# Camera crawler for sewers and storm drains

**Who needs it**
- We supply builders of inspection vans, who connect the crawler to their own cable reel and control desk.
- Their crews need a wheeled, remote-controlled camera vehicle that surveys a pipe without anyone entering it.
- Volume: 150 a year.

**Where it goes**
- Passes through pipes of DN400 and larger.
- The lens can be set on the pipe's centre line, by remote control, from DN500 to DN700.
- Length at most 700 mm with the cable plugged in, so that it can be turned in a manhole.
- Mass at most 25 kg: one person lifts it.
- IP68 at 10 m depth, −10 to 50 °C, sewage and grit. Pipes with explosive gas are excluded.

**What it does**
- Drives at 25 m/min or more.
- Has the torque to haul 100 N of cable up a 45° ramp: the tyres, not the motors, set the limit.
- Looks all round the pipe without end stops, and at least 120° to either side of straight ahead.
- Full HD video, optical zoom, its own light, and a view behind for reversing.
- Warns of a leak.

**What it connects to**
- Reel cable: 8 mm, 120 m, two cores of 1.5 mm² and a screen that serves as protective conductor.
- Isolated 72 V DC, at most 6 A. Video and commands share the two cores.

**Rough handling**
- Pulled out dead by its cable: 2 kN.
- Lowered nose down on a rope: 700 N with the jerk.
- If the head snags or is turned by hand, its drives give way unharmed, with or without power.

**Service in the van**
- Wheels come off with one tool.
- The head and its lead are exchanged without opening a sealed housing.

**Cost**
- Build cost at most €10,000.
- Tooling at most €30,000 in total.

The designer's answer:

**What the pipe asks**

In a round pipe the wheels stand on the flanks, not on the invert. If the tyres had square edges 138 mm off the middle, the centre of a DN500 pipe would lie √(250² − 138²) = 208 mm above the plane of the wheels, and that of DN700 322 mm. Their rounded shoulders let them sit about 10 mm deeper, which makes 219 and 330. The lens must cover that span.

For the drives I assume 20 kg. On a 45° ramp with 100 N of cable the wheels must push 20 × 9.81 × 0.707 + 100 = 239 N. On tyres of 200 mm that is 12 N m for each side. Turning on the spot is milder. With friction of 0.6 the tyres can't pass on more than 0.6 × 98 × 0.1 = 5.9 N m a side before they slip.

**Two motors, four wheels**

A motor in each wheel needs four sealed drives, and a wheel in the air wastes its share. I use one motor a side and gear both wheels together, so the wheel that grips can take all of that side's torque.

Crosswise motors would be simplest, but each is 128 long. With 12 mm walls the body would grow from 92 to 152 and the crawler from 276 to 336, leaving about 20 mm beside the tyres' top corners in DN400. Lengthwise, two 32 mm motors fit side by side in a bay 68 wide. They point opposite ways, so the right drive is the left one turned half round and uses the same pieces. Catalogue mitre gears turn the motion toward the wheels. A worm would also turn the corner, but a self-locking one would hold the wheels when a dead crawler is towed.

Along each side runs a train of module 1.5: an 18-tooth pinion, 34-tooth axle gears and four 34-tooth idlers. The number of idlers must be even for both wheels to turn the same way. Two give a wheelbase of 174, less than a tyre. Six add 102 mm and make the crawler 736 long. Four give 276. A chain would need a tensioner in the same narrow case.

I rate each side at 14 N m, 21 at peak. At 14 the gearhead gives 14 × 18/34 = 7.4 N m before losses, and it is good for 12. At the peak it gives 11.1, and losses of 8% would already take that past 12, so the controller's current limit must be set to suit the gearhead. If one wheel takes the whole peak, its teeth carry 21/0.0255 = 824 N and a contact stress near 1,000 MPa, so the train is case-hardened 16MnCr5. The mitre gears are loaded harder: 11.1 N m puts about 890 N on teeth only 7 wide. Their maker's rating must be checked before release, and a larger pair fitted if it falls short. The full weight on one wheel loads the outer axle bearing with 200 × 61.5/20.5 = 600 N, which a 6002, rated 2,850 N at rest, takes easily.

**Raising the lens without tipping it**

A single arm would pitch the head through the whole lift angle, and the roll axis would leave the pipe's direction. A parallelogram keeps it level. Arms of 210 reach from a shaft behind the middle of the body to a pivot ahead of the front axle. From 9° to upright they raise the lens from 198 to 375 mm.

The upper pivots sit 28 back and 25 up from the lower ones. Straight above, the two pairs of arms would fall into line when upright. With this offset the lines through their pivots stay at least 27 mm apart over the whole travel.

Head, carrier and arms, at an estimated 2.3 and 1 kg, ask for about 5.7 N m at the shaft. The lift is rated at 12. A 22 mm gearmotor drives it through a worm and a 28-tooth wheel. At 45% efficiency the worm needs 12/28/0.45 = 0.95 N m, of the gearhead's 1.8. A lead angle of 4.8° holds the lift without a brake while friction at rest exceeds about 0.08. A 100 N gas spring carries part of the head.

A locked worm could break if the head snagged, so the wheel drives the shaft through a tolerance ring that slips at 25 N m. That is about 120 N at the arms' end, before weight and gas spring. A potentiometer on the shaft still knows the angle afterwards.

**A head that turns for ever**

Roll about the pipe's axis plus tilt across it reaches every direction but those within 45° of straight back. Pan and tilt on a post would need more height and would hide part of the pipe. Roll is endless through an 18-way slip ring in the hollow spindle; tilt goes 135° each way to a pin stop.

Both axes use the same 16 mm gearmotor, 0.5 N m. Roll is rated at 0.8 N m and tilt at 0.5. A head of 1.2 kg lying 10 mm off its axis needs only 0.12, which leaves the rest for seal drag, still to be measured. Each pinion is a slip clutch: 2 faces × 0.15 × 440 N × 4.5 mm = 0.6 N m, below the gearhead's peak of 0.75. The head therefore yields at about 1.3 N m in roll and 0.9 in tilt.

**Keeping water out, and knowing when it isn't**

Body and head are filled with gas at 1 bar, and a pressure sensor in each shows a loss. At 10 m the gas balances the water. In air the 4 mm belly cover hangs on screws 83 mm apart and sees about 0.75 × 0.1 × (83/4)² = 32 MPa. Wheel, lift and roll shafts have two lip seals back to back, one against gas and one against water; the tilt shafts have double-acting X-rings. Sealed shafts are stainless 420, hardened and ground under the seals. The wire holes behind the lamps are potted, so a broken lamp window floods only its lamp.

**Power and leads**

The cable's two cores have 2 × 120 × 0.0172/1.5 = 2.75 Ω. At 6 A they lose 16.5 V, so I choose a converter that accepts 36 to 75 V and gives 24 V, 300 W. A power-line modem puts video and commands on the same cores. The screen ends on a bonding screw in the body. The head lead runs along the right lower arm in a clip where it can slide, with an M8 plug at each end.

**Making 150 a year**

A die for the body alone could take most of the tooling money, so body, gear cases, lift housing, carrier and fork are milled from 6061. Rims, hubs and shafts are turned, gears hobbed, and lamp windows laser-cut from acrylic. The grease pan and mitre guards are printed in nylon. Only the tyre and its foam core need moulds. Gearmotors, mitre gears, worm wheel, bearings, seals, cameras and slip ring are bought. The explosive-gas exclusion permits brushed motors.

**Putting it together**

Tail connector, converter and modem go in while belly and deck are open. The gear trains follow, then each motor with its bearing block through the belly. The main board goes in from above, and the lift housing closes the deck after its leads are plugged. The head is built on the bench and pinned to the arms. The wheels go on last. Each sits on a 12 mm square under one M8 screw.

**Check against the brief**

- DN400: met; 276 wide and 236 high folded, 363 across the corners. There the lens rides about 40 mm above centre.
- Lens on centre, DN500 to DN700: met; 219 and 330 lie within 198 to 375.
- Length: met, 634 of 700 with the plug.
- Mass: about 20 kg by estimate, to be weighed.
- Speed: 51 rpm gives 32 m/min against 25, met by calculation.
- Torque on the ramp: met, 12 needed of 14 N m a side. Grip is the weak spot: that climb would need friction of 1.7, so the tyres slip long before.
- View: met, endless roll and ±135° where 120° is asked. The 1080p camera has 10× zoom; eight lamp boards and a rear camera complete it.
- IP68, temperature range and leak warning: to be tested by pressure, immersion and climate.
- Cable and supply: the plug takes the 8 mm cable. At 90% efficiency the converter's 300 W draw 6 A at 55.5 V, which leaves nothing over. At 50 °C the cores lose 18.4 V, so the controller's limit on the 24 V rail must come down from 12.5 A to 12 A, within 6 × 53.6 × 0.9 = 289 W; that it holds the motors within this is to be tested.
- 2 kN recovery: 500 N on each of the connector's four M4 screws; to be pull-tested. The 700 N rope load is half the M8 eye's usual axial rating.
- Snagging: lift, roll and tilt slip without power; torques to be set and tested. The lift can't yield to a push sideways or along its arms, which the arms must bear, and at the ends of travel the stops take the load. The strength of arms, pivots and stops has still to be worked out, for the drives' full thrust of 2 × 21/0.1 = 420 N.
- Van service: met; one screw a wheel, and the head comes off by pivots, gas-spring stud and plug. The lead's plugs don't pass its clip, so the clip is unscrewed with it.
- Cost: not costed, so neither the €10,000 build cost nor the €30,000 for tooling is shown; pieces and moulds must be priced before release. Shared drive pieces, catalogue gears and machining without dies serve it.

Standing safely on a slope is missed: the model has no parking brake. Shorted motors slow the crawler, but on a slope it can creep, and the cable must hold it. It can do so only from above: on a climb it trails downhill, and the crawler can roll back on to someone at the manhole. Before release each drive motor needs a brake that holds without power yet slips in tow. For the ramp's 12 N m a side it must hold 12 × 18/34/79 = 0.08 N m at the motor, before losses, and it must slip before the gearhead bears more than its 12 N m. Room for it has still to be found: behind each motor the hub of the other side's mitre gear leaves only 6.5 mm. The crawler may grow by 66 mm, but a longer wheelbase also changes the gear trains.

design.py (build123d, millimetres) builds the pieces and their assembly, and ends with product, the parts list, where each made piece names the folder of its shop programs. Its other words: bodies: what moves as one, the first standing still; joins: how the copies of a body hold; joints: a tree, each at 0 in the pose drawn; stops: copies that meet at the end of a range; loops: pins that close a linkage; couples: gears, screws, belts and cables; rolls: how it runs on the floor; cables: drawn only; order: each copy with the way it comes from, and how far; show: about six seconds of the product at work; along: threaded on before the wire is fixed; yearly: how many are made in a year; spec: the ratings, loads, sizes and flows of such a product; drives: what moves each axis; tools: tool points with their payload. Part 1 of 4:

FILE: design.py
"""CCTV pipe inspection crawler: four driven wheels, a parallelogram lift and a roll-and-tilt zoom camera.

The crawler faces -y; +x is its left side. The origin lies on the floor under the front axle.
"""

import math

from build123d import *


X, Y, Z = Vector(1, 0, 0), Vector(0, 1, 0), Vector(0, 0, 1)
CUT, KEEP = Mode.SUBTRACT, Mode.INTERSECT
BOTH = (1, -1)


def polar(radius, angle):
    return radius * math.cos(math.radians(angle)), radius * math.sin(math.radians(angle))


# ---------------------------------------------------------------- standard sizes
PITCH = {2: 0.4, 2.5: 0.45, 3: 0.5, 4: 0.7, 5: 0.8, 6: 1, 8: 1.25}
CLEARANCE = {2: 2.4, 2.5: 2.9, 3: 3.4, 4: 4.5, 5: 5.5, 8: 9}
CAP_HEAD = {2: (3.8, 1.5), 2.5: (4.5, 2), 3: (5.5, 2.5), 4: (7, 3), 5: (8.5, 4), 8: (13, 6)}  # ISO 4762: head, key
BUTTON_HEAD = {2.5: (4.7, 1.4, 1.5), 3: (5.7, 1.65, 2), 4: (7.6, 2.2, 2.5), 5: (9.5, 2.75, 3)}  # ISO 7380: head, height, key
SUNK_HEAD = {3: (6.72, 2), 4: (8.96, 2.5)}  # ISO 10642: head, key
BEARINGS = {"688": (8, 16, 5), "6001": (12, 28, 8), "6002": (15, 32, 9), "6801": (12, 21, 5), "6802": (15, 24, 5), "6805": (25, 37, 7), "6901": (12, 24, 6), "6902": (15, 28, 7)}
SEATS = {name: (outside - 0.015, width) for name, (_, outside, width) in BEARINGS.items()}  # N7, for a press fit in aluminium
GROOVES = {1: (1.6, 0.75), 1.5: (2, 1.15), 2: (2.7, 1.5)}  # O-ring cord: width and depth of its groove
LEAD_IN = 0.5
RAMP = math.tan(math.radians(20))  # slope of the cones that lead a seal into a bore or on to a shaft
TIGHT, SLIP = 0.02, 0.02  # a dowel's hole, and a journal that slides into its bearing, are so much under size
SHAFT_FLAT = 0.5  # on the shafts of the small motors
ROOT_R = 4.2  # inside corners at the root of posts and bosses
SQUARE, SQUARE_PLAY, SQUARE_CORNER = 12, 0.06, 2.1  # drive square of the axles and the lift shaft

# ---------------------------------------------------------------- wheels (z from the middle of the tyre, outward)
TYRE_R, TYRE_HALF, KNOB_H, KNOB_ROWS = 100, 33, 5, 28
CARCASS = 4  # rubber over the foam core of the flat-free tyre
WHEEL_X = 104
RIM_SEAT_R, RIM_RING_R, RIM_DISH_R, RIM_HALF, RIM_FLANGE = 50, 54.5, 43, 30, 3.5
RIM_SPLIT, RIM_WEB = 9, 4
RIM_SCREWS = [polar(28, 30 + 60 * k) for k in range(6)]
HUB_START, HUB_END, HUB_D, HUB_FLANGE_D, HUB_FLANGE = -23, 16, 32, 68, 9
HUB_PILOT, HUB_RECESS_D, HUB_RECESS = 7, 18, 7

# ---------------------------------------------------------------- chassis (from the middle of the front axle)
DRIVE_MODULE, GEAR_TEETH, PINION_TEETH, GEAR_FACE, IDLERS = 1.5, 34, 18, 10, 4  # gear train
GEAR_PITCH_D = DRIVE_MODULE * GEAR_TEETH
PINION_Z = -15
PINION_Y = math.sqrt((DRIVE_MODULE * (GEAR_TEETH + PINION_TEETH) / 2) ** 2 - PINION_Z**2)
IDLER_Y = [2 * PINION_Y + k * GEAR_PITCH_D for k in range(IDLERS)]
WHEELBASE = IDLER_Y[-1] + GEAR_PITCH_D
BODY_HALF, BODY_R = 46, 40
BAY_HALF, BAY_END, BAY_TOP, BAY_CORNER, BAY_LEDGE = 34, 12, 30, 11, 2  # motor bay; the cross members seat on its ledges
HATCH_HALF, HATCH_FRONT, HATCH_REAR, MODEM_FLOOR = 28, -28, 222, 10  # opening under the lift housing
CHAMBER_R, CHAMBER_PINION_R, CHAMBER_DEPTH = 28.3, 16.3, 12.5
CASE_FLANGE, CASE_DEPTH, CASE_WALL, CASE_BOSS_D, CASE_BOSS = 9, 16.5, 3, 44, 34
CASE_SCREW_R, CASE_SCREW_PITCH = 35.3, 48
CASE_SCREWS = [(WHEELBASE / 2 + (k - 2.5) * CASE_SCREW_PITCH, s * CASE_SCREW_R) for k in range(6) for s in BOTH]
CASE_SCREWS += [(y + e * polar(CASE_SCREW_R, 45)[0], s * polar(CASE_SCREW_R, 45)[1]) for y, e in ((0, -1), (WHEELBASE, 1)) for s in BOTH]
CASE_DOWELS = [(-CASE_SCREW_R, 0), (WHEELBASE + CASE_SCREW_R, 0)]
BELLY_T = 4
BELLY_SCREWS = [(s * 41.3, WHEELBASE / 2 + k * CASE_SCREW_PITCH) for k in range(-2, 3) for s in BOTH]
BELLY_SCREWS += [(s * 28, y) for y in (5, WHEELBASE - 5) for s in BOTH]
AXLE_D, AXLE_COLLAR_D, AXLE_SQUARE_FROM, AXLE_END = 15, 19, 42, 55  # from the body's side
AXLE_JOURNAL, GEAR_BORE, GEAR_SEAT = 15.01, 16, 16.03  # k6 in the bearings; the gear is pressed on
AXLE_SEAL, AXLE_TIP_D, AXLE_CONE = (15, 25, 5), 14, (39, 41)  # the seals pass the square untouched and ride up the cone
KEY_W, KEY_L, KEY_FLOOR = 5, 10, GEAR_BORE / 2 - 3  # DIN 6885 A
IDLER_PIN, IDLER_PIN_SEAT, IDLER_PIN_PRESS, IDLER_BUSH, IDLER_HUB, BUSH_OVERSIZE = (8, 22), 10.7, 0.03, (8.03, 12, 10), (16, 1), 0.035
MITRE_TEETH, MITRE_FACE, MITRE_BACK, MITRE_HUB_D, MITRE_PIN = 20, 7, 28, 24, 23  # catalogue mitre gear, from its apex
MOTOR_X, MOTOR_D, MOTOR_L, MOTOR_SHAFT, MOTOR_PILOT = 17, 32, 128, (8, 22), (18, 2)
MOTOR_SCREWS = [polar(13, 45 + 90 * k) for k in range(4)]
BULKHEAD_Y, BULKHEAD_L, BULKHEAD_HALF, BULKHEAD_TOP = PINION_Y + MITRE_BACK + 1, 21, 16.8, 3  # bearing block of a motor's mitre gear
BULKHEAD_BEARINGS, BULKHEAD_SCREWS = (0, 16), [(s * 12.5, 11) for s in BOTH]  # from the motor's axis at the block's front
FLANGE_T, FLANGE_RECESS, FLANGE_SEAT, FLANGE_SCREWS = 7.5, 2.3, 5.5, [(s * 13.7, e * 13.7) for s in BOTH for e in BOTH]
MOTOR_KEY, MOTOR_KEY_AT, MOTOR_KEY_FLOOR = (3, 18), 12, MOTOR_SHAFT[0] / 2 - 1.8  # DIN 6885 A; the spindle has its own bearings, so the gearhead bears only torque
MEMBER_HALF, MEMBER_FRONT, MEMBER_TOP, MEMBER_BOARD_Y = BAY_HALF - 0.05, -11, 14, 5  # the cross member that a bulkhead hangs from
MEMBER_SCREWS = [(s, y, MEMBER_TOP - 4) for s in BOTH for y in (MEMBER_FRONT + 4, BULKHEAD_L - 4)]  # side, y, z
GUARD_HALF, GUARD_T, GUARD_FLANGE, GUARD_SKIRT, GUARD_SCREWS = 28, 1.5, 2.5, 12, [(s * 15, 9) for s in BOTH]  # roof over a mitre pair
CROSS_FAR_SEAT = 9.5  # depth of the seat of the cross shaft's small bearing
BOARD_HALF, BOARD_L, BOARD_T, TRAY_T, TRAY_BOSS = 27, 152, 1.6, 2, 3  # main board
BOARD_SCREWS = [(s * 14, e * (WHEELBASE / 2 - BULKHEAD_Y - MEMBER_BOARD_Y)) for e in BOTH for s in BOTH]
BRICK, BRICK_Y, BRICK_SCREWS = (58, 37, 11), 242.5, [(s * 23.6, e * 13.1) for s in BOTH for e in BOTH]  # quarter brick
MODEM, MODEM_Y, MODEM_SCREWS = (44, 32, 11), 4, [(s * 17, 0) for s in BOTH]  # the video encoder is stacked on it
TAIL_Y, TAIL_R, TAIL_Z, EYE_Z, BODY_VALVE = WHEELBASE + BODY_R, 25, 0, 28, (20, 262.6)  # tail fittings, all under the rear camera's view
EYE_SHIM = (8.4, 20, 0.4)  # picked so that the tightened eye lies level, clear of the tether plug
TAIL_BORE, TAIL_SLEEVE, BONDING_POINT = 18, 40, (0, -20)
TAIL_FLANGE, TAIL_SCREWS, TAIL_RING = (42, 28, 4), [(s * 16, e * 9) for s in BOTH for e in BOTH], 23.5  # flange of the tail connector, and the middle of its O-ring
TAIL_SPIGOT, TAIL_PLUG = 8, (14, 18)  # the keyed plug on its back passes the bore
HOOP_D, HOOP_HALF, HOOP_LEG, HOOP_RISE, HOOP_Z = 10, 53, 138, 6, 9
TAB_T, TAB_FROM, TAB_R, TAB_TOP, TAB_SCREWS = 5, 27, 10, 34, [(34, 8), (34, 27)]

# ---------------------------------------------------------------- lift (housing from the middle of the lift shaft)
LIFT_Y, LIFT_Z, ARM_L, ARM_REST = 177, 57, 210, 9
LIFT_STOP, STOP_LUG = 82, (28, 37)  # the lower arms meet a lug of the post, from and to so far along them
UPPER_PIVOT = (28, 25)
DECK = BODY_R - LIFT_Z
FOOT_T, FOOT_HALF, FOOT_FRONT, FOOT_REAR = 5, 45, -215, 76
FOOT_SCREWS = [(s * 38.5, y - LIFT_Y) for y in (-6, 42, 90, 138) for s in BOTH] + [(s * x, FOOT_REAR - 6.5) for x in (14.5, 38.5) for s in BOTH]
FOOT_DOWELS = [(38.5, 30 - LIFT_Y), (-38.5, 174 - LIFT_Y)]
HUMP_HALF, HUMP_TOP, HUMP_FRONT, HUMP_CREST, PAD_TOP = 17, 47.5, -150, -121, -4
POST_HALF, POST_FRONT, POST_REAR = 37, 19, 63
SHOULDER_HALF, SHOULDER_R = 29.5, 16
ROOM_HALF, ROOM_TOP, MOTOR_ROOM, WHEEL_ROOM = 13.5, 43.5, -118, 25  # pockets of the lift drive
WORM_MODULE, WORM_PITCH_D, WHEEL_TEETH, WHEEL_FACE, WORM_L = 1.5, 18, 28, 12, 26
WORM_Z = (WORM_PITCH_D + WORM_MODULE * WHEEL_TEETH) / 2
WORM_LEAD, WORM_PLAY = math.pi * WORM_MODULE, 0.12
WORM_FRONT, WORM_REAR, WORM_NECK_D, WORM_SET_SCREW = -21, 27, 14, -16  # its two shoulders
ADAPTER_D, ADAPTER_L, ADAPTER_WEB = 25, 12, 4
LIFT_MOTOR = (22, 82, (6, 20), (10, 2))  # diameter, length, shaft, pilot
LIFT_MOTOR_SCREWS = [polar(8, 90 + 120 * k) for k in range(3)]
CAP_THREAD, CAP_THREAD_L = 30, 10
WHEEL_HUB_D, WHEEL_HUB_TO, CLUTCH = 26, 12.6, (16, 18, 16)  # the wheel drives by a tolerance ring on a raised seat, which slips when the head snags
LIFT_COLLAR, WHEEL_SHIM = (18, -13), (16.1, 22, 1)  # diameter and start of the shaft's collar, which locates the wheel through a shim ring
LIFT_SHAFT_D, LIFT_BUSH, LIFT_SEAL, THRUST_WASHER = 14.97, (15.05, 19, 8), (15, 21, 4), (15.2, 23.8, 0.8)  # f7 in its bushes
LIFT_POT, POT_ROTOR_D, POT_SCREW, POT_TAB, POT_LEAD = (28, 6), 21, (-18.5, 9), (7, 1), (-12.4, -9)
PAN_HALF, PAN_LONG, PAN_T, PAN_WALL, PAN_GAP, PAN_SCREWS = 23.5, 27, 2.5, 1.2, 1, [POT_SCREW, (-POT_SCREW[0], -POT_SCREW[1])]  # grease pan under the worm wheel
ARM_T, LOWER_X, UPPER_X, ARM_END_R = 6, 30.5, 38.4, 11.5  # the upper arms float on their pivots by more than the bent bridge strays
LOWER_SLOTS, LOWER_BACK = [62 + 24 * k for k in range(5)], [(-ARM_END_R, ARM_END_R - 0.2), (105, 14)]
UPPER_BACK, UPPER_SLOPE = (12, 28), 5  # where the straight back of the upper arm starts, and how it falls
BRIDGE_FROM, BRIDGE_L, BRIDGE_T, BRIDGE_R, BRIDGE_DEEP, BRIDGE_SCREW_DROP = 14, 110, 3, 3, 24, 19
UPPER_SLOTS = [(18, 10, 13), (42, 9, 11), (64, 8, 9), (84, 7.5, 6), (102, 7, 4)]  # along the bridge, width, length
SLOT_LEAN, SLOT_DEPTH = 60, 3
PIVOT_D, PIVOT_BUSH_D, PIVOT_FLANGE = 8, 10, (15, 0.95)
STRUT_X, STRUT_BOSS, STRUT_FOOT, STRUT_TUBE = 23.7, 20.5, (-29, -6), (12, 112)  # gas spring
DECK_SOCKET, BUFFER_Y = (-24.5, -32), -177
LEAD_SOCKET_H, LEAD_PLUG_AT, LEAD_PLUG_L = 10, 4, 31  # M8 connectors of the head lead, IEC 61076-2-104
LEAD_D, LEAD_BEND = 5, 3.5  # the lead, and its least radius in diameters
CLIP_SCREW, CLIP_LEAN, CLIP_REACH, CLIP_SLOT, CLIP_T = (104, 2), 50, 14.5, (20, 6), 1  # its clip, on the inside of the right lower arm
REAR_CAMERA_Z, REAR_LAMP = 3, (24, 10)

# ---------------------------------------------------------------- carrier and roll axis (from the carrier's front face, on the axis)
LOWER_PIN = (11, -8)
UPPER_PIN = (LOWER_PIN[0] + UPPER_PIVOT[0], LOWER_PIN[1] + UPPER_PIVOT[1])
ARCH_T, ARCH_EDGE, ARCH_SLOT_TOP = 25, 4, 4
ARCH = [(48, -43, 6), (58, -20, 40), (58, 16, 26), (38, 38, 30)]
ARCH_LAMP, ARCH_LAMP_LEAN, ARCH_PIN_SEAT = (42, 13.5), 58, 45.3
WIRE_VEE, WIRE_VEE_DEPTH, WIRE_VEE_L = (40.6, 12), 2, 2.8  # under each arch lamp; its flank is the spot face of the slanted wire hole
ARCH_WIRE_RISE, ARCH_WIRE_L = 8.5, 29
ARCH_DIMPLE, ARCH_DIMPLE_FLOOR = (12, -27), 52
JOINT_HALF, JOINT_TOP, JOINT_BOTTOM = SHOULDER_HALF, 28, -43
JOINT_ROOM, JOINT_DEPTH = (-20.5, 20.5, -37, 23, 6), 6.5
JOINT_SCREWS, JOINT_DOWELS = [(s * 26.5, z) for s in BOTH for z in (25, -39.5)], [(s * 26.5, -20) for s in BOTH]
CARRIER_L, CARRIER_WAIST, KEEL_HALF, KEEL_BOTTOM = 69, 2.5, 13.5, -36
CARRIER_ROOM, CARRIER_CORNER = 65, 7.2  # room of the roll motor and the head board
STRUT_HEAD, HEAD_SOCKET = (46, -10), (-22, 56)
ROLL_L, ROLL_HALF, ROLL_FLANGE, HEAD_VALVE_Y = 38, 27, 12, -18.5
ROLL_SEAL, ROLL_FRONT_BEARING, ROLL_REAR_BEARING = (28, 37, 4), -27, -16
HEAD_MODULE, HEAD_FACE, HEAD_PINION_TEETH, ROLL_TEETH, TILT_TEETH = 0.8, 3.8, 18, 40, 28
ROLL_MOTOR_Z = -HEAD_MODULE * (HEAD_PINION_TEETH + ROLL_TEETH) / 2
ROLL_GEAR_Y = ROLL_REAR_BEARING + BEARINGS["6805"][2]
HEAD_MOTOR = (16, 60, (3, 11), (6, 1))  # diameter, length, shaft, pilot
HEAD_MOTOR_SCREWS, HEAD_SCREW_SEAT, HEAD_FLAT_FROM = [(s * 6, 0) for s in BOTH], 1.2, 2
# The slip clutch on each head motor, from the motor's face: a disc spring presses the pinion between the hub's flange and a keyed plate.
PINION_AT, CLUTCH_FROM, CLUTCH_D, CLUTCH_FLANGE, CLUTCH_PLATE = 6.8, 3.6, 12, 1, 0.6
CLUTCH_THREAD, CLUTCH_FLAT, CLUTCH_NUT = (6, 0.5), 2.4, (8, 1.6)
DISC_SPRING, DISC_FITTED = (12, 6.2, 0.6, 0.95), 0.75  # outside, bore, thickness, free height; fitted it gives 440 N, and the clutch slips at 0.6 N m
SPINDLE_FLANGE_D, SPINDLE_FLANGE, SPINDLE_PILOT_D, SPINDLE_BORE = 46, 3.5, 20, 13.5
SPINDLE_SCREWS = [polar(19.2, 45 + 90 * k) for k in range(4)]
ROLL_GEAR_SCREWS = [polar(9.6, 45 + 90 * k) for k in range(4)]
BRACKET_T, BRACKET_SCREWS = 3, [(s * 16.5, e * 16.5) for s in BOTH for e in BOTH]
SHELF_Z, SHELF_TOP, SHELF_L = 8, 11.5, 44
SLIP_RING, SLIP_RING_SCREWS = (12.5, 24, 5, 6), [(s * 9, 0) for s in BOTH]  # diameter, length; rotor diameter, length
DRIVER_T, DRIVER_VENT = 3, 4  # rubber driver of the slip ring's rotor
HEAD_BOARD, HEAD_BOARD_Y, HEAD_BOARD_SCREWS = (-18, 18, -20, 26), 26.5, [(s * 11.5, s * 14) for s in BOTH]
CHIN_HALF, CHIN_T, CHIN_TOP, CHIN_BOTTOM = 38, 16, -28, -65
CHIN_PORT_Z, CHIN_SCREW_X, CHIN_LAMPS = -35, 14, [(s * 17, -49) for s in BOTH]
CHIN_PORT_D, CHIN_CHANNEL, CHIN_WIRE_X = 3, 6.4, 0.6  # way of its wires
LAMP_L, LAMP_R, LAMP_DEPTH, WINDOW_T, LAMP_WIRE = 21, 5, 6, 2, 3.4  # recess of a lamp board
WINDOW_LEDGE, GLUE_GAP, WIRE_HOLE_D, WIRE_D, POTTING_L = 0.9, 0.5, 2.5, 0.8, 6  # the potting in each wire hole keeps the gas from the windows

# ---------------------------------------------------------------- fork and pod (from where roll and tilt axes cross)
FORK_BASE, FORK_REAR, FORK_R, FORK_INNER, FORK_HALF = 52, 80, 23, 27, 36
TILT_Y = -(ROLL_L + 1 + FORK_REAR)
TILT_IDLER_Y = [k * HEAD_MODULE * TILT_TEETH for k in (1, 2)]
TILT_MOTOR_Y = TILT_IDLER_Y[1] + HEAD_MODULE * (TILT_TEETH + HEAD_PINION_TEETH) / 2
TILT_GEAR_X, TILT_MOTOR_WALL, TILT_GLAND, TILT_CORD = FORK_HALF + 0.5, 6.5, (4.7, 3), 2.62  # gland of an X-ring: so much over the journal, so wide
TILT_BEARINGS = ("6801", "6802")  # left, right
WIRE_ROOM, WIRE_WAY = (-15, 15, 55.5, 72, 4.2), 13  # the way to the right cheek is so high above and below the axis, and passes the plugs by the tilt motor
PLUG_L, PLUG_T, FORK_PLUG_Z = 10, 3.2, -16  # mated wire-to-wire connectors of pitch 1; that of the tilt motor lies under the lower cap
POD_PLUGS, POD_PLUG_Y = {"camera": (4, -7), "video": (3, 0), "lamps": (2, 7)}, 35  # ways and height of those under the right cheek
CHEEK_R, CHEEK_T, CHEEK_FLAT, CHEEK_EDGE, CHEEK_FILLET, CHEEK_ROOM = 22.5, 8, 10, 2.6, 1.5, 4.8
CHEEK_SCREWS = [(y, s * 18.6) for y in (-4, 34, 72) for s in BOTH]
FORK_CAP_HALF, FORK_CAP_FRONT, FORK_CAP_H, FORK_CAP_EDGE = 24, 46, 9, 2.5
FORK_CAP_SCREWS, FORK_CAP_SPIGOT = [(s * 20.5, 63.5) for s in BOTH], (1.2, 1.5)
POD_HALF, POD_TOP, POD_CORNER, POD_FRONT, POD_JOINT, POD_REAR, POD_BACK_TOP, POD_FILLET = 26, 33, 14, -40, -8, 34, 27, 2
POD_ROOM, POD_ROOM_FRONT, POD_WALL = (-19, 19, -21, 21, 8), -27, 5
POD_SCREWS, POD_SCREW_SEAT = [(s * 20.5, e * 22.5) for s in BOTH for e in BOTH], POD_JOINT - 20
POD_DOWELS = [(s * 23.3, s * 16) for s in BOTH]
POD_LAMP_Z, LENS_D, LENS_BEZEL, LENS_LIP = 24, 29, 33, 3.5
GLASS, GLASS_SEAT, GLASS_GLAND, GLASS_CORD = (32, 4), 2, 1.9, 1.3  # the O-ring lies round the glass, in the core of the ring's thread
RING_THREAD, RING_NOSE, RING_L = 35, 2, 5.5
TANG_W, TANG_L, TANG_GAP, TRUNNION_D, TRUNNION_THREAD = 7, 2, 0.2, 12 - SLIP, 10
TANG_RING, BONDED_SEAL = 5, (3.1, 6.4, 1)  # middle diameter of the O-ring under the tang; seal under a screw's head
STOP_PIN, STOP_R, STOP_DEPTH, STOP_PLAY, TILT_RANGE = (3, 6), 7.6, 6.7, 0.2, 135  # the pin runs in a groove of the cheek
ZOOM_SCREWS, ZOOM_SEAT = [(s * 9, 0) for s in BOTH], 3.5


# ================================================================ sketches and features
def at(point, way=Z, turn=0):
    """A place whose z points along way."""
    way = Vector(way).normalized()
    across = Y if abs(way.X) > 0.99 else (X - way * way.X).normalized()
    return Plane(origin=Vector(point), x_dir=across, z_dir=way).location * Rot(0, 0, turn)


def outline(corners):
    """A polygon of (u, v) or (u, v, corner radius)."""
    turns = []
    for before, (u, v, *r), after in zip([corners[-1], *corners], corners, [*corners[1:], corners[0]]):
        here = Vector(u, v)
        back, on = ((Vector(*p[:2]) - here).normalized() for p in (before, after))
        half = math.radians(back.get_angle(on)) / 2
        r = r[0] if r else 0
        turns.append((here + back * (r / math.tan(half)), here + (back + on).normalized() * (r / math.sin(half) - r), here + on * (r / math.tan(half))))
    with BuildSketch() as sketch:
        with BuildLine():
            for (start, middle, end), following in zip(turns, [*turns[1:], turns[0]]):
                if (end - start).length > 1e-6:
                    ThreePointArc(start, middle, end)
                if (following[0] - end).length > 1e-6:
                    Line(end, following[0])
        make_face()
    return sketch.sketch


def rounded(u0, u1, v0, v1, r=0, grow=0):
    r = r + grow if r else 0
    return outline([(u0 - grow, v0 - grow, r), (u1 + grow, v0 - grow, r), (u1 + grow, v1 + grow, r), (u0 - grow, v1 + grow, r)])


def centred(width, height, r=0):
    return rounded(-width / 2, width / 2, -height / 2, height / 2, r)


def stadium(centre, length, r, angle=0):
    return Pos(*centre) * Rot(0, 0, angle) * centred(length + 2 * r, 2 * r, r)


def disc(centre, d):
    with BuildSketch() as sketch:
        with Locations(centre):
            Circle(d / 2)
    return sketch.sketch


def hexagon(across):
    return outline([polar(across / math.sqrt(3), 60 * k) for k in range(6)])


def mirrored(half):
    """The corners of a right half, followed by those of the left."""
    return [*half, *((-u, *rest) for u, *rest in reversed(half))]


def grown(shape, amount):
    with BuildSketch() as sketch:
        add(shape)
        offset(amount=amount)
    return sketch.sketch


def slab(sketch, way, start, end, mode=Mode.ADD):
    """Extrudes a sketch along X (drawn in y, z), Y (in x, z) or Z."""
    plane = Plane.YZ if way == X else Plane.XZ if way == Y else Plane.XY
    extrude(Pos(way * start) * (plane * sketch), amount=end - start, dir=way, mode=mode)


def turned(profile, mode=Mode.ADD):
    """Revolves (radius, z) corners about Z."""
    revolve(Plane.XZ * outline(profile), Axis.Z, mode=mode)


def stepped(steps, bore=0, edge=LEAD_IN):
    """The profile of a shaft from (diameter, from, to) steps, with both ends chamfered."""
    points = [(d / 2, z) for d, a, b in steps for z in sorted({a, b})]
    (r0, z0), (r1, z1) = points[0], points[-1]
    inside = [(bore / 2 + edge, z1), (bore / 2, z1 - edge), (bore / 2, z0 + edge), (bore / 2 + edge, z0)] if bore else [(0, z1), (0, z0)]
    return [(r0 - edge, z0), (r0, z0 + edge), *points[1:-1], (r1, z1 - edge), (r1 - edge, z1), *inside]


def groove(path, cord, way, face, into):
    """The groove of an O-ring along a closed path in a face; into: +1 or -1 along way."""
    width, depth = GROOVES[cord]
    slab(grown(path, width / 2) - grown(path, -width / 2), way, *sorted((face, face + into * depth)), CUT)


HOLES = []  # the hole table of the pieces built so far


def bore_out(points, way, profile):
    tool = Solid.revolve((Plane.XZ * outline(profile)).face(), 360, Axis.Z)
    add([at(p, way) * tool for p in points], mode=CUT)


def hole(points, way, steps, point=False, sink=0, fits=(), thread=None, ramps=None):
    """Holes from points on a face that looks along way: (diameter, depth) steps, a drill point, a 90 degree countersink; ramps: {diameter: length of the cone that leads a seal into it}."""
    ramps, profile = ramps or {}, [(0, 0)]
    for (d, end), start in zip(steps, [0, *(depth for _, depth in steps)]):
        mouth = sink if sink and not start else d + 2 * RAMP * ramps.get(d, 0)
        profile += [(mouth / 2, -start), *[(d / 2, -start - ramps.get(d, (mouth - d) / 2))] * (mouth > d), (d / 2, -end)]
    profile.append((0, -end - point * d / 2 / math.tan(math.radians(59))))
    bore_out(points, way, profile)
    HOLES.extend(dict(at=Vector(p), way=Vector(way).normalized(), steps=steps, point=point, sink=sink, fits=fits, thread=thread, ramps=ramps) for p in points)


def tapped(points, way, d, engaged, pitch=None, through=False, before=(), ramps=None, then=()):
    """Tapped holes for screws that engage so far, or tapped right through a wall of that thickness."""
    pitch = pitch or PITCH[d]
    depth = engaged if through else round(engaged + 1.55 * pitch, 1)
    core = [] if through else [(6.8 if (d, pitch) == (8, 1.25) else round(d - pitch - 0.001, 1 + (d < 3)), round(depth + 1.6 * pitch + 0.05, 1))]
    hole(points, way, [*before, (d, depth), *core, *then], point=not through and not then, thread=(d, pitch, through), ramps=ramps)


def screw_holes(points, way, d, depth, head=0):
    """Clearance holes, counterbored so deep for cap screws."""
    hole(points, way, [(CAP_HEAD[d][0] + (0.5 if d > 2 else 0.4), head)] * bool(head) + [(CLEARANCE[d], depth)])


def sunk_holes(points, way, d, depth):
    hole(points, way, [(CLEARANCE[d], depth)], sink=SUNK_HEAD[d][0])


def seat(points, way, steps, fits=1, ramps=None):
    """A stepped bore with a lead-in; its first steps are fine-bored."""
    hole(points, way, steps, sink=steps[0][0] + 2 * LEAD_IN, fits=[d for d, _ in steps[:fits]], ramps=ramps)


def reamed(points, way, d, depth, blind=False):
    hole(points, way, [(d, depth)] + [(round(d - 0.2, 1), depth + 0.7)] * blind, point=blind, fits=[d])


def dowel_holes(points, way, d, depth):
    """For the free ends of two dowels: the first locates, the second has play and only clocks."""
    reamed(points[:1], way, d + 0.03, depth, blind=True)
    hole(points[1:], way, [(d + 0.1, depth)], point=True)


def lamp_recess(centre, angle, face, into):
    """The recess of a lamp board and the seat of its window, in a face square to Y."""
    slab(stadium(centre, LAMP_L, LAMP_R + WINDOW_LEDGE + GLUE_GAP, angle), Y, *sorted((face, face + into * WINDOW_T)), CUT)
    slab(stadium(centre, LAMP_L, LAMP_R, angle), Y, *sorted((face, face + into * LAMP_DEPTH)), CUT)


def flank(module, teeth, backlash):
    """(radius, half the tooth's angle) up an involute flank of 20 degrees."""
    pitch = module * teeth / 2
    base, root, tip = pitch * math.cos(math.radians(20)), pitch - 1.25 * module, pitch + module
    involute = lambda r: math.tan(a := math.acos(min(base / r, 1))) - a
    low = max(base, root)
    radii = [root] * (low > root + 0.05) + [low + (tip - low) * f for f in (0, 0.35, 1)]
    return [(r, math.degrees((math.pi * module / 2 - backlash) / (2 * pitch) + involute(pitch) - involute(r))) for r in radii]


def backlash(module):
    return round(0.06 * module + 0.02, 2)


def gear_outline(module, teeth):
    """Spur teeth; the first one lies on x."""
    side = flank(module, teeth, backlash(module))
    with BuildSketch() as sketch:
        with BuildLine():
            for k in range(teeth):
                middle = 360 * k / teeth
                for s in BOTH:
                    points = [polar(r, middle + s * a) for r, a in side]
                    ThreePointArc(*points[-3:])
                    if len(points) > 3:
                        Line(*points[:2])
                (root, wide), (tip, land) = side[0], side[-1]
                ThreePointArc(polar(tip, middle - land), polar(tip, middle), polar(tip, middle + land))
                ThreePointArc(polar(root, middle + wide), polar(root, middle + 180 / teeth), polar(root, middle + 360 / teeth - wide))
        make_face()
    return sketch.sketch


def tip_d(module, teeth):
    return module * (teeth + 2)


def cut_teeth(module, teeth, start, end):
    slab(disc((0, 0), tip_d(module, teeth) + 2) - gear_outline(module, teeth), Z, start, end, CUT)


def meshed(turn, teeth, toward, other):
    """The turn of a gear of other teeth that lies toward that angle from one with the given turn."""
    return (toward + 180 + 180 / other - (turn - toward) * teeth / other) % (360 / other)


def flats(across, start, end, sides=4):
    """A drive square or two flats on the end of a shaft."""
    slab(centred(40, 40) - centred(across, across if sides == 4 else 30), Z, start, end, CUT)


def square_socket():
    return centred(SQUARE + SQUARE_PLAY, SQUARE + SQUARE_PLAY, SQUARE_CORNER)


# ================================================================ chassis
def other_side(point):
    """The right drive is the left one, turned half round about the middle of the body."""
    return (-point[0], WHEELBASE - point[1], point[2])


def bay_outline(grow=0):
    return rounded(-BAY_HALF, BAY_HALF, BAY_END, WHEELBASE - BAY_END, BAY_CORNER, grow)


def hatch_outline(grow=0):
    return rounded(-HATCH_HALF, HATCH_HALF, HATCH_FRONT, HATCH_REAR, BAY_CORNER, grow)


def chamber_outline(grow=0):
    with BuildSketch() as sketch:
        add(stadium((WHEELBASE / 2, 0), WHEELBASE, CHAMBER_R + grow))
        add(disc((PINION_Y, PINION_Z), 2 * (CHAMBER_PINION_R + grow)))
        fillet([v for v in sketch.vertices() if abs(v.X - PINION_Y) < 20 and abs(v.Y + CHAMBER_R + grow) < 0.01], 14 - grow)
    return sketch.sketch


def make_body():
    with BuildPart() as part:
        slab(outline([(-BODY_R, -BODY_R, BODY_R), (TAIL_Y, -BODY_R, TAIL_R), (TAIL_Y, BODY_R, 2), (-BODY_R, BODY_R, 2)]), X, -BODY_HALF, BODY_HALF)
        slab(bay_outline(), Z, -BODY_R, MEMBER_TOP, CUT)
        slab(rounded(BAY_LEDGE - BAY_HALF, BAY_HALF - BAY_LEDGE, BAY_END, WHEELBASE - BAY_END, BAY_CORNER), Z, MEMBER_TOP, BAY_TOP, CUT)
        slab(hatch_outline(), Z, MODEM_FLOOR, BODY_R, CUT)
        groove(hatch_outline(3.5), 2, Z, BODY_R, -1)
        wall = BODY_HALF - BAY_HALF
        for way, side in ((X, lambda p: p), (-X, other_side)):
            near = lambda points: [side((BODY_HALF, y, z)) for y, z in points]
            far = lambda points: [side((-BODY_HALF, y, z)) for y, z in points]
            seat(near([(0, 0), (WHEELBASE, 0)]), way, [BEARINGS["6902"][1:], (24, 8)])
            seat(near([(PINION_Y, PINION_Z)]), way, [SEATS["6901"], (20, wall)])
            seat(far([(PINION_Y, PINION_Z)]), -way, [(SEATS["688"][0], CROSS_FAR_SEAT), (13.5, wall)])
            pin = IDLER_PIN[0] - IDLER_PIN_PRESS
            hole(near([(y, 0) for y in IDLER_Y]), way, [(pin, IDLER_PIN_SEAT - 0.7), (round(pin - 0.2, 1), IDLER_PIN_SEAT), (4, wall)], fits=[pin])  # the pin stops on the step
            reamed(near(CASE_DOWELS), way, 4 - TIGHT, 6, blind=True)
            tapped(near(CASE_SCREWS), way, 4, 7)
            for s, y, z in MEMBER_SCREWS:
                sunk_holes([side((s * BODY_HALF, BULKHEAD_Y + y, z))], way * s, 4, wall)
        tapped([(x, y, -BODY_R) for x, y in BELLY_SCREWS], -Z, 3, 6)
        tapped([(x, BRICK_Y + y, BAY_TOP) for x, y in BRICK_SCREWS], -Z, 3, 5)
        tapped([(x, LIFT_Y + y, BODY_R) for x, y in FOOT_SCREWS], Z, 4, 5)
        reamed([(x, LIFT_Y + y, BODY_R) for x, y in FOOT_DOWELS], Z, 4 - TIGHT, 6, blind=True)
        tapped([(x, MODEM_Y + y, MODEM_FLOOR) for x, y in MODEM_SCREWS], Z, 3, 8)
        tapped([(*BONDING_POINT, MODEM_FLOOR)], Z, 4, 7.2)  # left bare of anodising
        tapped([(0, TAIL_Y, EYE_Z)], Y, 8, 13)
        tapped([(*BODY_VALVE, BODY_R)], Z, 6, 4, pitch=0.75, then=[(2.5, BODY_R - BAY_TOP)])
        tapped([(s * x, -BODY_R, z) for s in BOTH for x, z in TAB_SCREWS], -Y, 5, 7)
        seat([(0, TAIL_Y, TAIL_Z)], Y, [(TAIL_BORE, BODY_R + BAY_END)], fits=0)
        tapped([(x, TAIL_Y, TAIL_Z + z) for x, z in TAIL_SCREWS], Y, 4, 8)
    return part.part


def make_gear_case():
    axles = [(0, 0), (WHEELBASE, 0)]
    with BuildPart() as part:
        slab(stadium((WHEELBASE / 2, 0), WHEELBASE, BODY_R), X, 0, CASE_FLANGE)
        slab(chamber_outline(CASE_WALL), X, 0, CASE_DEPTH)
        for axle in axles:
            slab(disc(axle, CASE_BOSS_D), X, 0, CASE_BOSS)
        slab(chamber_outline(), X, 0, CHAMBER_DEPTH, CUT)
        groove(chamber_outline(2.4), 2, X, 0, 1)
        _, outside, width = BEARINGS["6002"]
        seat([(CHAMBER_DEPTH, *p) for p in axles], -X, [(outside, width + 0.2), (27, width + 0.8), (20, CASE_BOSS - CHAMBER_DEPTH)])
        seat([(CASE_BOSS, *p) for p in axles], X, [(AXLE_SEAL[1], 2 * AXLE_SEAL[2])])
        screw_holes([(0, *p) for p in CASE_SCREWS], -X, 4, CASE_FLANGE)
        reamed([(0, *CASE_DOWELS[0])], -X, 4.03, CASE_FLANGE)
        slab(stadium(CASE_DOWELS[1], 0.6, 4.06 / 2), X, 0, CASE_FLANGE, CUT)  # the second dowel only clocks the case
    return part.part


def make_bottom_cover():
    with BuildPart() as part:
        slab(rounded(-BODY_HALF, BODY_HALF, 0, WHEELBASE, 12), Z, -BELLY_T, 0)
        groove(bay_outline(2.4), 2, Z, 0, -1)
        sunk_holes([(x, y, -BELLY_T) for x, y in BELLY_SCREWS], -Z, 3, BELLY_T)
    return part.part


def make_cross_member():
    with BuildPart() as part:
        slab(rounded(-MEMBER_HALF, MEMBER_HALF, MEMBER_FRONT, BULKHEAD_L, 1), Z, BULKHEAD_TOP, MEMBER_TOP)
        chamfer(part.edges().group_by(Axis.Z)[-1], LEAD_IN)
        tapped([(MOTOR_X + x, y, BULKHEAD_TOP) for x, y in BULKHEAD_SCREWS], -Z, 5, MEMBER_TOP - BULKHEAD_TOP, through=True)
        tapped([(x, MEMBER_BOARD_Y, MEMBER_TOP) for x, _ in BOARD_SCREWS[:2]], Z, 3, 5.4)
        for s, y, z in MEMBER_SCREWS:
            tapped([(s * MEMBER_HALF, y, z)], X * s, 4, 8)
        tapped([(x, MEMBER_FRONT, z) for x, z in GUARD_SCREWS], -Y, 3, 5.5)
    return part.part


def make_mitre_guard():
    """It hangs on the cross member, and keeps the leads off the mitre gears and their grease off the boards."""
    knee = PINION_Y - BULKHEAD_Y - (BULKHEAD_TOP - PINION_Z) * math.tan(math.radians(22.5))
    roof, face, over = BULKHEAD_TOP + GUARD_T, MEMBER_FRONT - GUARD_FLANGE, GUARD_T * math.tan(math.radians(22.5))
    inside = [(MEMBER_FRONT, MEMBER_TOP - 1), (MEMBER_FRONT, BULKHEAD_TOP), (knee, BULKHEAD_TOP, 4), (knee - GUARD_SKIRT, BULKHEAD_TOP - GUARD_SKIRT)]
    outside = [(knee - GUARD_SKIRT - over, roof - GUARD_SKIRT), (knee - over, roof, 4 + GUARD_T), (face, roof, 1), (face, MEMBER_TOP - 1, 1)]
    with BuildPart() as part:
        slab(outline(inside + outside), X, -GUARD_HALF, GUARD_HALF)
        screw_holes([(x, face, z) for x, z in GUARD_SCREWS], -Y, 3, GUARD_FLANGE)
    return part.part


def make_motor_bulkhead():
    """It carries the mitre gear in two bearings, and comes out through the belly with its motor; the play round its screws sets the backlash."""
    seat_d, width = SEATS["6902"]
    rear, top = BULKHEAD_L - BULKHEAD_BEARINGS[1], BULKHEAD_TOP - PINION_Z
    with BuildPart() as part:
        slab(rounded(-BULKHEAD_HALF, BULKHEAD_HALF, -BULKHEAD_HALF, top, 1), Y, 0, BULKHEAD_L)
        seat([(0, 0, 0)], -Y, [(seat_d, width), (24, width + 0.4), (17, BULKHEAD_L)])
        seat([(0, BULKHEAD_L, 0)], Y, [(seat_d, rear), (24, rear + 1)])
        tapped([(x, BULKHEAD_L, z) for x, z in FLANGE_SCREWS], Y, 3, 4.5)
        screw_holes([(*p, -BULKHEAD_HALF) for p in BULKHEAD_SCREWS], -Z, 5, top + BULKHEAD_HALF)
    return part.part


def make_motor_flange():
    """The motor stands on z = 0; the bulkhead's rear bearing centres the flange."""
    with BuildPart() as part:
        slab(centred(2 * BULKHEAD_HALF, 2 * BULKHEAD_HALF, 1), Z, 0, FLANGE_T)
        seat([(0, 0, FLANGE_T)], Z, [(BEARINGS["6902"][1] + 0.03, FLANGE_RECESS), (MOTOR_PILOT[0], FLANGE_T)], fits=2)
        screw_holes([(*p, FLANGE_T) for p in MOTOR_SCREWS], Z, 3, FLANGE_T, head=FLANGE_SEAT)
        screw_holes([(*p, FLANGE_T) for p in FLANGE_SCREWS], Z, 3, FLANGE_T)
    return part.part


MITRE_COLLAR = BULKHEAD_Y - PINION_Y  # these three from the apex of the mitre gears
MOTOR_FACE = MITRE_COLLAR + BULKHEAD_L + FLANGE_T
MITRE_SPINDLE_END = MOTOR_FACE - MOTOR_PILOT[1] - 0.5
MOTOR_KEYWAY = (MOTOR_FACE - MOTOR_SHAFT[1], MOTOR_KEY_FLOOR + MOTOR_KEY[0] + 0.2)  # where it ends, and how far it reaches from the axis


def mitre_spindle_profile():
    return stepped([(12 - SLIP, MITRE_BACK - 15, MITRE_BACK), (18, MITRE_BACK, MITRE_COLLAR), (BEARINGS["6902"][0] - SLIP, MITRE_COLLAR, MITRE_SPINDLE_END)])


def make_mitre_spindle():
    (end, reach), journal = MOTOR_KEYWAY, BEARINGS["6902"][0] / 2
    with BuildPart() as part:
        turned(mitre_spindle_profile())
        hole([(0, 0, MITRE_SPINDLE_END)], Z, [(MOTOR_SHAFT[0] + 0.1, MOTOR_SHAFT[1])], point=True, sink=MOTOR_SHAFT[0] + 1.1)
        slab(rounded(0, reach, -MOTOR_KEY[0] / 2, MOTOR_KEY[0] / 2), Z, end, MITRE_SPINDLE_END, CUT)
        hole([(journal, 0, end - 0.5)], X, [(4, journal - 2)])  # the keyway runs out in it
        hole([(0, 6, MITRE_PIN)], Y, [(4, 12)])
    return part.part


def make_board_carrier():
    with BuildPart() as part:
        slab(centred(2 * BOARD_HALF, BOARD_L - 6, 5), Z, 0, TRAY_T)
        for place in BOARD_SCREWS:
            slab(disc(place, 7), Z, 0, TRAY_T + TRAY_BOSS)
        for s in BOTH:
            slab(rounded(*sorted((s * (BOARD_HALF - 2), s * BOARD_HALF)), -50, 50), Z, 0, TRAY_T + TRAY_BOSS)
        screw_holes([(x, y, TRAY_T + TRAY_BOSS) for x, y in BOARD_SCREWS], Z, 3, TRAY_T + TRAY_BOSS)
    return part.part


def axle_profile():
    collar = 1 + GEAR_FACE
    return stepped([(AXLE_JOURNAL, -BEARINGS["6902"][2], 0), (GEAR_SEAT, 0, collar), (AXLE_COLLAR_D, collar, CHAMBER_DEPTH), (AXLE_JOURNAL, CHAMBER_DEPTH, AXLE_CONE[0]), (AXLE_TIP_D, AXLE_CONE[1], AXLE_END)])


def make_axle():
    with BuildPart() as part:
        turned(axle_profile())
        flats(SQUARE, AXLE_SQUARE_FROM, AXLE_END)
        slab(stadium((0, KEY_L / 2 + 0.3), KEY_L - KEY_W, KEY_W / 2, 90), X, KEY_FLOOR, GEAR_BORE, CUT)
        tapped([(0, 0, AXLE_END)], Z, 8, 11.4)
    return part.part


def axle_gear_profile():
    """The hub bears on the inner ring of the bearing; the keyway runs right through it."""
    return stepped([(AXLE_COLLAR_D, 0, 1), (tip_d(DRIVE_MODULE, GEAR_TEETH), 1, 1 + GEAR_FACE)], GEAR_BORE)


KEYWAY_TO = KEY_FLOOR + KEY_W + 0.3


def make_axle_gear():
    with BuildPart() as part:
        turned(axle_gear_profile())
        cut_teeth(DRIVE_MODULE, GEAR_TEETH, 1, 1 + GEAR_FACE)
        slab(rounded(0, KEYWAY_TO, -KEY_W / 2, KEY_W / 2), Z, 0, 1 + GEAR_FACE, CUT)
    return part.part


def idler_gear_profile():
    hub, proud = IDLER_HUB
    return stepped([(hub, -proud, 0), (tip_d(DRIVE_MODULE, GEAR_TEETH), 0, GEAR_FACE), (hub, GEAR_FACE, GEAR_FACE + proud)], IDLER_BUSH[1])


def make_idler_gear():
    with BuildPart() as part:
        turned(idler_gear_profile())
        cut_teeth(DRIVE_MODULE, GEAR_TEETH, 0, GEAR_FACE)
    return part.part


CROSS_FAR = CROSS_FAR_SEAT - 2 * BODY_HALF  # inner face of the small bearing, from the pinion's side of the body
CROSS_END = CROSS_FAR - BEARINGS["688"][2] - 0.1
CROSS_PIN = MOTOR_X - MITRE_PIN - BODY_HALF


def pinion_shaft_profile():
    return stepped([(8 - SLIP, CROSS_END, CROSS_FAR + 0.5), (12 - SLIP, CROSS_FAR + 0.5, 0), (15, 0, 1), (tip_d(DRIVE_MODULE, PINION_TEETH), 1, 1.5 + GEAR_FACE)])


def make_pinion_shaft():
    with BuildPart() as part:
        turned(pinion_shaft_profile())
        cut_teeth(DRIVE_MODULE, PINION_TEETH, 1, 1.5 + GEAR_FACE)
        hole([(0, 6, CROSS_PIN)], Y, [(4, 12)])
        tapped([(0, 0, CROSS_END)], -Z, 4, 7.2)
    return part.part


def hoop_path():
    with BuildLine() as path:
        Line((HOOP_HALF, 0), (HOOP_HALF, -HOOP_LEG))
        ThreePointArc((HOOP_HALF, -HOOP_LEG), (0, -HOOP_LEG - HOOP_HALF), (-HOOP_HALF, -HOOP_LEG))
        Line((-HOOP_HALF, -HOOP_LEG), (-HOOP_HALF, 0))
    return path.wire()


def make_hoop():
    with BuildPart() as part:
        sweep(Plane.XZ * disc((HOOP_HALF, 0), HOOP_D), hoop_path())
    return part.part


def tab_outline():
    end, bottom = HOOP_HALF + TAB_R, HOOP_Z - TAB_R
    return outline([(TAB_FROM, bottom, 4), (end, bottom, TAB_R), (end, 16, 8), (TAB_FROM + 14, TAB_TOP, 6), (TAB_FROM, TAB_TOP, 4)])


def make_hoop_tab():
    with BuildPart() as part:
        slab(tab_outline(), Z, -TAB_T / 2, TAB_T / 2)
        screw_holes([(*p, TAB_T / 2) for p in TAB_SCREWS], Z, 5, TAB_T)
        hole([(HOOP_HALF, HOOP_Z, TAB_T / 2)], Z, [(HOOP_D + 0.7, TAB_T)])  # the rod lies slanted in it and is welded all round
    return part.part


# ================================================================ wheels
HUB_FLOOR = BODY_HALF + AXLE_END - WHEEL_X


def hub_profile():
    """The pilot ends in a cone, which leads the axle into the square."""
    face, pilot, screw, cone = RIM_SPLIT - RIM_WEB, AXLE_D / 2 + 0.25, CLEARANCE[8] / 2, HUB_START + HUB_PILOT
    outside = stepped([(HUB_D, HUB_START, face - HUB_FLANGE), (HUB_FLANGE_D, face - HUB_FLANGE, face), (HUB_D - 0.06, face, HUB_END)])
    return [*outside[:-2], (screw, HUB_END), (screw, cone + pilot - screw), (pilot, cone), (pilot, HUB_START + LEAD_IN), (pilot + LEAD_IN, HUB_START)]


def make_hub():
    with BuildPart() as part:
        turned(hub_profile())
        slab(square_socket(), Z, HUB_START, HUB_FLOOR, CUT)
        hole([(0, 0, HUB_END)], Z, [(HUB_RECESS_D, HUB_RECESS)])
        tapped([(*p, RIM_SPLIT - RIM_WEB) for p in RIM_SCREWS], Z, 5, HUB_FLANGE, through=True)
    return part.part


def rim_profile(depth):
    """Half a split rim: its web lies on z = 0, its ring so far above."""
    bore = HUB_D / 2
    outside = [(RIM_SEAT_R - 1.5, 0), (RIM_SEAT_R, 1.5), (RIM_SEAT_R, depth - RIM_FLANGE), (RIM_RING_R - 0.5, depth - RIM_FLANGE), (RIM_RING_R, depth - RIM_FLANGE + 0.5)]
    ring = [(RIM_RING_R, depth - 1), (RIM_RING_R - 1, depth), (RIM_DISH_R + 1, depth), (RIM_DISH_R, depth - 1)]
    return [*outside, *ring, (RIM_DISH_R, RIM_WEB + 2), (RIM_DISH_R - 2, RIM_WEB), (bore + LEAD_IN, RIM_WEB), (bore, RIM_WEB - LEAD_IN), (bore, 0)]


def make_rim(depth):
    with BuildPart() as part:
        turned(rim_profile(depth))
        screw_holes([(*p, 0) for p in RIM_SCREWS], -Z, 5, RIM_WEB)
    return part.part


def make_outer_rim():
    return make_rim(RIM_HALF - RIM_SPLIT)


def make_inner_rim():
    return make_rim(RIM_HALF + RIM_SPLIT)


TYRE_FOOT = RIM_SEAT_R - 1.5  # stretched on its seat


def tyre_section(crown, half):
    """The outside of the tyre, up to a crown of that radius."""
    bead = RIM_HALF - RIM_FLANGE + 1  # pinched by the rim
    side = [(TYRE_FOOT, bead), (RIM_RING_R + 0.5, bead, 1), (RIM_RING_R + 4, half - 1.5, 6), (crown - 24, half + 0.5, 40), (crown - 6, half - 4, 14)]
    return outline([*((r, -z, *rest) for r, z, *rest in side), (crown + 1.55, 0, 55), *reversed(side)])

def tyre_room(foot):
    crown, half, bead = TYRE_R - KNOB_H - CARCASS, TYRE_HALF - 1 - CARCASS, RIM_HALF - RIM_FLANGE - CARCASS
    side = [(foot, bead), (RIM_RING_R + 3, bead, 5), (RIM_RING_R + 9, half - 1, 5), (crown - 17, half, 20), (crown - 4, half - 4, 10)]
    return outline([*((r, -z, *rest) for r, z, *rest in side), (crown + 1.2, 0, 50), *reversed(side)])


def make_tyre_core():
    with BuildPart() as part:
        revolve(Plane.XZ * tyre_room(TYRE_FOOT), Axis.Z)
    return part.part


KNOB_CENTRE = [(-6.5, 1.5), (4.5, 1.5), (6.5, 11.5), (-4.5, 11.5)]  # round the tyre, across it
KNOB_SHOULDER = [(-5.5, 15.5), (6.5, 15.5), (6.5, 40), (-5.5, 40)]
KNOB_ROOT_R, KNOB_DRAFT = 79, 25  # the middle knobs taper, to leave the mould's segments


def make_tyre():
    with BuildPart() as tread:
        revolve(Plane.XZ * (tyre_section(TYRE_R, TYRE_HALF + 1.5) & rounded(KNOB_ROOT_R, 2 * TYRE_R, -TYRE_R, TYRE_R)), Axis.Z, 30)
    knobs = []
    for corners, shift, draft in ((KNOB_CENTRE, 0, KNOB_DRAFT), (KNOB_SHOULDER, 0.5, 0)):
        wider = lambda r: (TYRE_R - 2 - r) * math.tan(math.radians(draft))
        ends = [Plane.YZ.offset(r) * outline([(u + math.copysign(wider(r), u), v) for u, v in corners]) for r in (RIM_RING_R, TYRE_R + 2)]
        with BuildPart() as knob:
            add(Rot(0, 0, -15) * tread.part)
            loft(ends, ruled=True, mode=KEEP)
        knobs += [knob.part.transformed((180 * flip, 0, 0)).transformed((0, 0, (shift + flip / 2 + k) * 360 / KNOB_ROWS)) for flip in (0, 1) for k in range(KNOB_ROWS)]
    with BuildPart() as part:
        revolve(Plane.XZ * tyre_section(TYRE_R - KNOB_H, TYRE_HALF - 1), Axis.Z)
        add(knobs)
        revolve(Plane.XZ * tyre_room(TYRE_FOOT - 5), Axis.Z, mode=CUT)
    return part.part


# ================================================================ lift
REAR_LAMPS = [((s * REAR_LAMP[0], REAR_LAMP[1]), s * 90) for s in BOTH]
ADAPTER_Y = WORM_FRONT - ADAPTER_L


def on_lower_back(along):
    """A point of the lower arm's back, with the lift at its stop."""
    (u0, v0), (u1, v1) = LOWER_BACK
    point = Vector(-along, v0 + (along - u0) * (v1 - v0) / (u1 - u0)).rotate(Axis.Z, -ARM_REST - LIFT_STOP)
    return point.X, point.Y


def make_lift_housing():
    foot = DECK + FOOT_T
    low, high = (on_lower_back(along) for along in STOP_LUG)
    lug = [(high[0] + HUMP_TOP - high[1], HUMP_TOP, 8), high, low, (POST_FRONT, low[1] - 5, ROOT_R)]
    rooted = lambda y: [(y, foot, ROOT_R), (y - 5, foot), (y - 5, DECK)]
    with BuildPart() as part:
        slab(rounded(-FOOT_HALF, FOOT_HALF, FOOT_FRONT, FOOT_REAR, 8), Z, DECK, foot)
        slab(outline([(FOOT_FRONT, DECK), (POST_REAR, DECK), (POST_REAR, HUMP_TOP, 2), (HUMP_CREST, HUMP_TOP, 12), (HUMP_FRONT, PAD_TOP, 10), (FOOT_FRONT, PAD_TOP, 3)]), X, -HUMP_HALF, HUMP_HALF)
        slab(outline([*rooted(POST_FRONT), (POST_REAR, DECK), (POST_REAR, HUMP_TOP, 2), *lug]), X, -POST_HALF, POST_HALF)
        neck = [(POST_FRONT + 1, DECK), (POST_FRONT + 1, SHOULDER_R + 5), (POST_FRONT, SHOULDER_R + 5), (POST_FRONT, SHOULDER_R, ROOT_R)]
        slab(outline([*rooted(-SHOULDER_R), *neck, (-SHOULDER_R, SHOULDER_R, SHOULDER_R)]), X, -SHOULDER_HALF, SHOULDER_HALF)
        nose, crown = STRUT_FOOT[0] - 6, STRUT_FOOT[1] + 6
        slab(outline([*rooted(nose), (0, DECK), (0, crown + 9), (3 - SHOULDER_R, crown + 9), (-SHOULDER_R - 1.5, crown, 8), (nose, crown, 6)]), X, 0, STRUT_BOSS)
        slab(rounded(-ROOM_HALF, ROOM_HALF, MOTOR_ROOM, ADAPTER_Y - 2, 7.5), Z, DECK, ROOM_TOP, CUT)  # motor
        slab(rounded(-ROOM_HALF, ROOM_HALF, -WHEEL_ROOM, WHEEL_ROOM, 7.5), Z, DECK, ROOM_TOP, CUT)  # worm wheel
        slab(rounded(-HATCH_HALF + 2, HATCH_HALF - 2, WORM_REAR + 3, HATCH_REAR - LIFT_Y - 1, 5.5), Z, DECK, REAR_LAMP[1] + 3, CUT)  # rear wiring
        reamed([(*FOOT_DOWELS[0], DECK)], -Z, 4.03, FOOT_T)
        toward = Vector(FOOT_DOWELS[0]) - Vector(FOOT_DOWELS[1])
        slab(stadium(FOOT_DOWELS[1], 0.6, 4.06 / 2, X.get_angle(toward) * math.copysign(1, toward.Y)), Z, DECK, foot, CUT)  # the second dowel only clocks the housing
        tapped([(*p, DECK) for p in PAN_SCREWS], -Z, 3, 5.5)
        sunk_holes([(x, y, foot) for x, y in FOOT_SCREWS], Z, 4, FOOT_T)
        for s in BOTH:
            both_bushes = [(LIFT_BUSH[1], 2 * SHOULDER_HALF - 2 * LIFT_SEAL[2])] * (s > 0)
            seat([(s * SHOULDER_HALF, 0, 0)], X * s, [(LIFT_SEAL[1], 2 * LIFT_SEAL[2]), *both_bushes], fits=2)  # each bush is pressed flush with the floor of its seals' seat
            tapped([(s * POST_HALF, *UPPER_PIVOT)], X * s, 6, 8)
        tapped([(STRUT_BOSS, *STRUT_FOOT)], X, 4, 6)
        steps = [(CAP_THREAD, CAP_THREAD_L + 3), (CAP_THREAD - 1, CAP_THREAD_L + 5), (BEARINGS["6001"][1], POST_REAR - WORM_REAR), (ADAPTER_D, POST_REAR - ADAPTER_Y + 9)]
        hole([(0, POST_REAR, WORM_Z)], Y, steps, fits=[BEARINGS["6001"][1], ADAPTER_D], thread=(CAP_THREAD, 1, False), ramps={BEARINGS["6001"][1]: 1.3})
        shaft = WORM_Z - ADAPTER_D / 2 - DECK
        tapped([(0, ADAPTER_Y + 3, DECK)], -Z, 4, shaft + 0.5, through=True, before=[(7, shaft - 9)])
        tapped([(*DECK_SOCKET, foot)], Z, 8, FOOT_T, pitch=1, through=True)
        tapped([(0, POST_REAR, REAR_CAMERA_Z)], Y, 14, 12, pitch=1, then=[(6, POST_REAR - WORM_REAR - 10)])
        for (x, z), angle in REAR_LAMPS:
            lamp_recess((x, z), angle, POST_REAR, -1)
            hole([(x - math.copysign(LAMP_WIRE, x), POST_REAR - LAMP_DEPTH, z)], Y, [(WIRE_HOLE_D, 15)], point=True)
    return part.part


def worm_profile():
    outside = WORM_PITCH_D / 2 + WORM_MODULE
    neck, half = WORM_NECK_D / 2, WORM_L / 2
    ends = stepped([(12 - SLIP, WORM_FRONT - BEARINGS["6801"][2], WORM_FRONT), (WORM_NECK_D, WORM_FRONT, WORM_REAR), (12, WORM_REAR, WORM_REAR + BEARINGS["6001"][2] - 0.2)])
    return [*ends[:4], (neck, -half), (outside, -half + 2), (outside, half - 2), (neck, half), *ends[4:]]


WORM_ROOT_R = WORM_PITCH_D / 2 - 1.25 * WORM_MODULE


def worm_gap(radius):
    """Width of the worm's groove at a radius."""
    return WORM_LEAD / 2 + WORM_PLAY + 2 * (radius - WORM_PITCH_D / 2) * math.tan(math.radians(20))


def make_worm():
    top = WORM_PITCH_D / 2 + WORM_MODULE + 0.3
    section = Plane.XZ * outline([(WORM_ROOT_R, -worm_gap(WORM_ROOT_R) / 2), (top, -worm_gap(top) / 2), (top, worm_gap(top) / 2), (WORM_ROOT_R, worm_gap(WORM_ROOT_R) / 2)])
    turn = Solid.sweep(section.face(), Wire([Edge.make_helix(WORM_LEAD, WORM_LEAD, WORM_PITCH_D / 2)]), is_frenet=True)
    with BuildPart() as part:
        turned(worm_profile())
        for k in range(-4, 4):
            add(Pos(0, 0, k * WORM_LEAD) * turn, mode=CUT)
        reamed([(0, 0, WORM_FRONT - BEARINGS["6801"][2])], -Z, LIFT_MOTOR[2][0], 14, blind=True)
        tapped([(WORM_NECK_D / 2, 0, WORM_SET_SCREW)], X, 4, WORM_NECK_D / 2 - 1.5, through=True)
        tapped([(0, 0, WORM_REAR + BEARINGS["6001"][2] - 0.2)], Z, 5, 8.6)
    return part.part


def adapter_profile():
    outside, pilot = ADAPTER_D / 2 - 0.015, LIFT_MOTOR[3][0] / 2
    _, seat_d, width = BEARINGS["6801"]
    return [(outside - LEAD_IN, 0), (outside, LEAD_IN), (outside, ADAPTER_L), (seat_d / 2 + 0.3, ADAPTER_L), (seat_d / 2, ADAPTER_L - 0.3), (seat_d / 2, ADAPTER_L - width - 0.2),
            (10, ADAPTER_L - width - 0.2), (10, ADAPTER_WEB), (pilot, ADAPTER_WEB), (pilot, 0)]


def make_lift_motor_adapter():
    with BuildPart() as part:
        turned(adapter_profile())
        screw_holes([(*p, 0) for p in LIFT_MOTOR_SCREWS], -Z, 2, ADAPTER_WEB)
    return part.part


CAP_Y = WORM_REAR + BEARINGS["6001"][2]
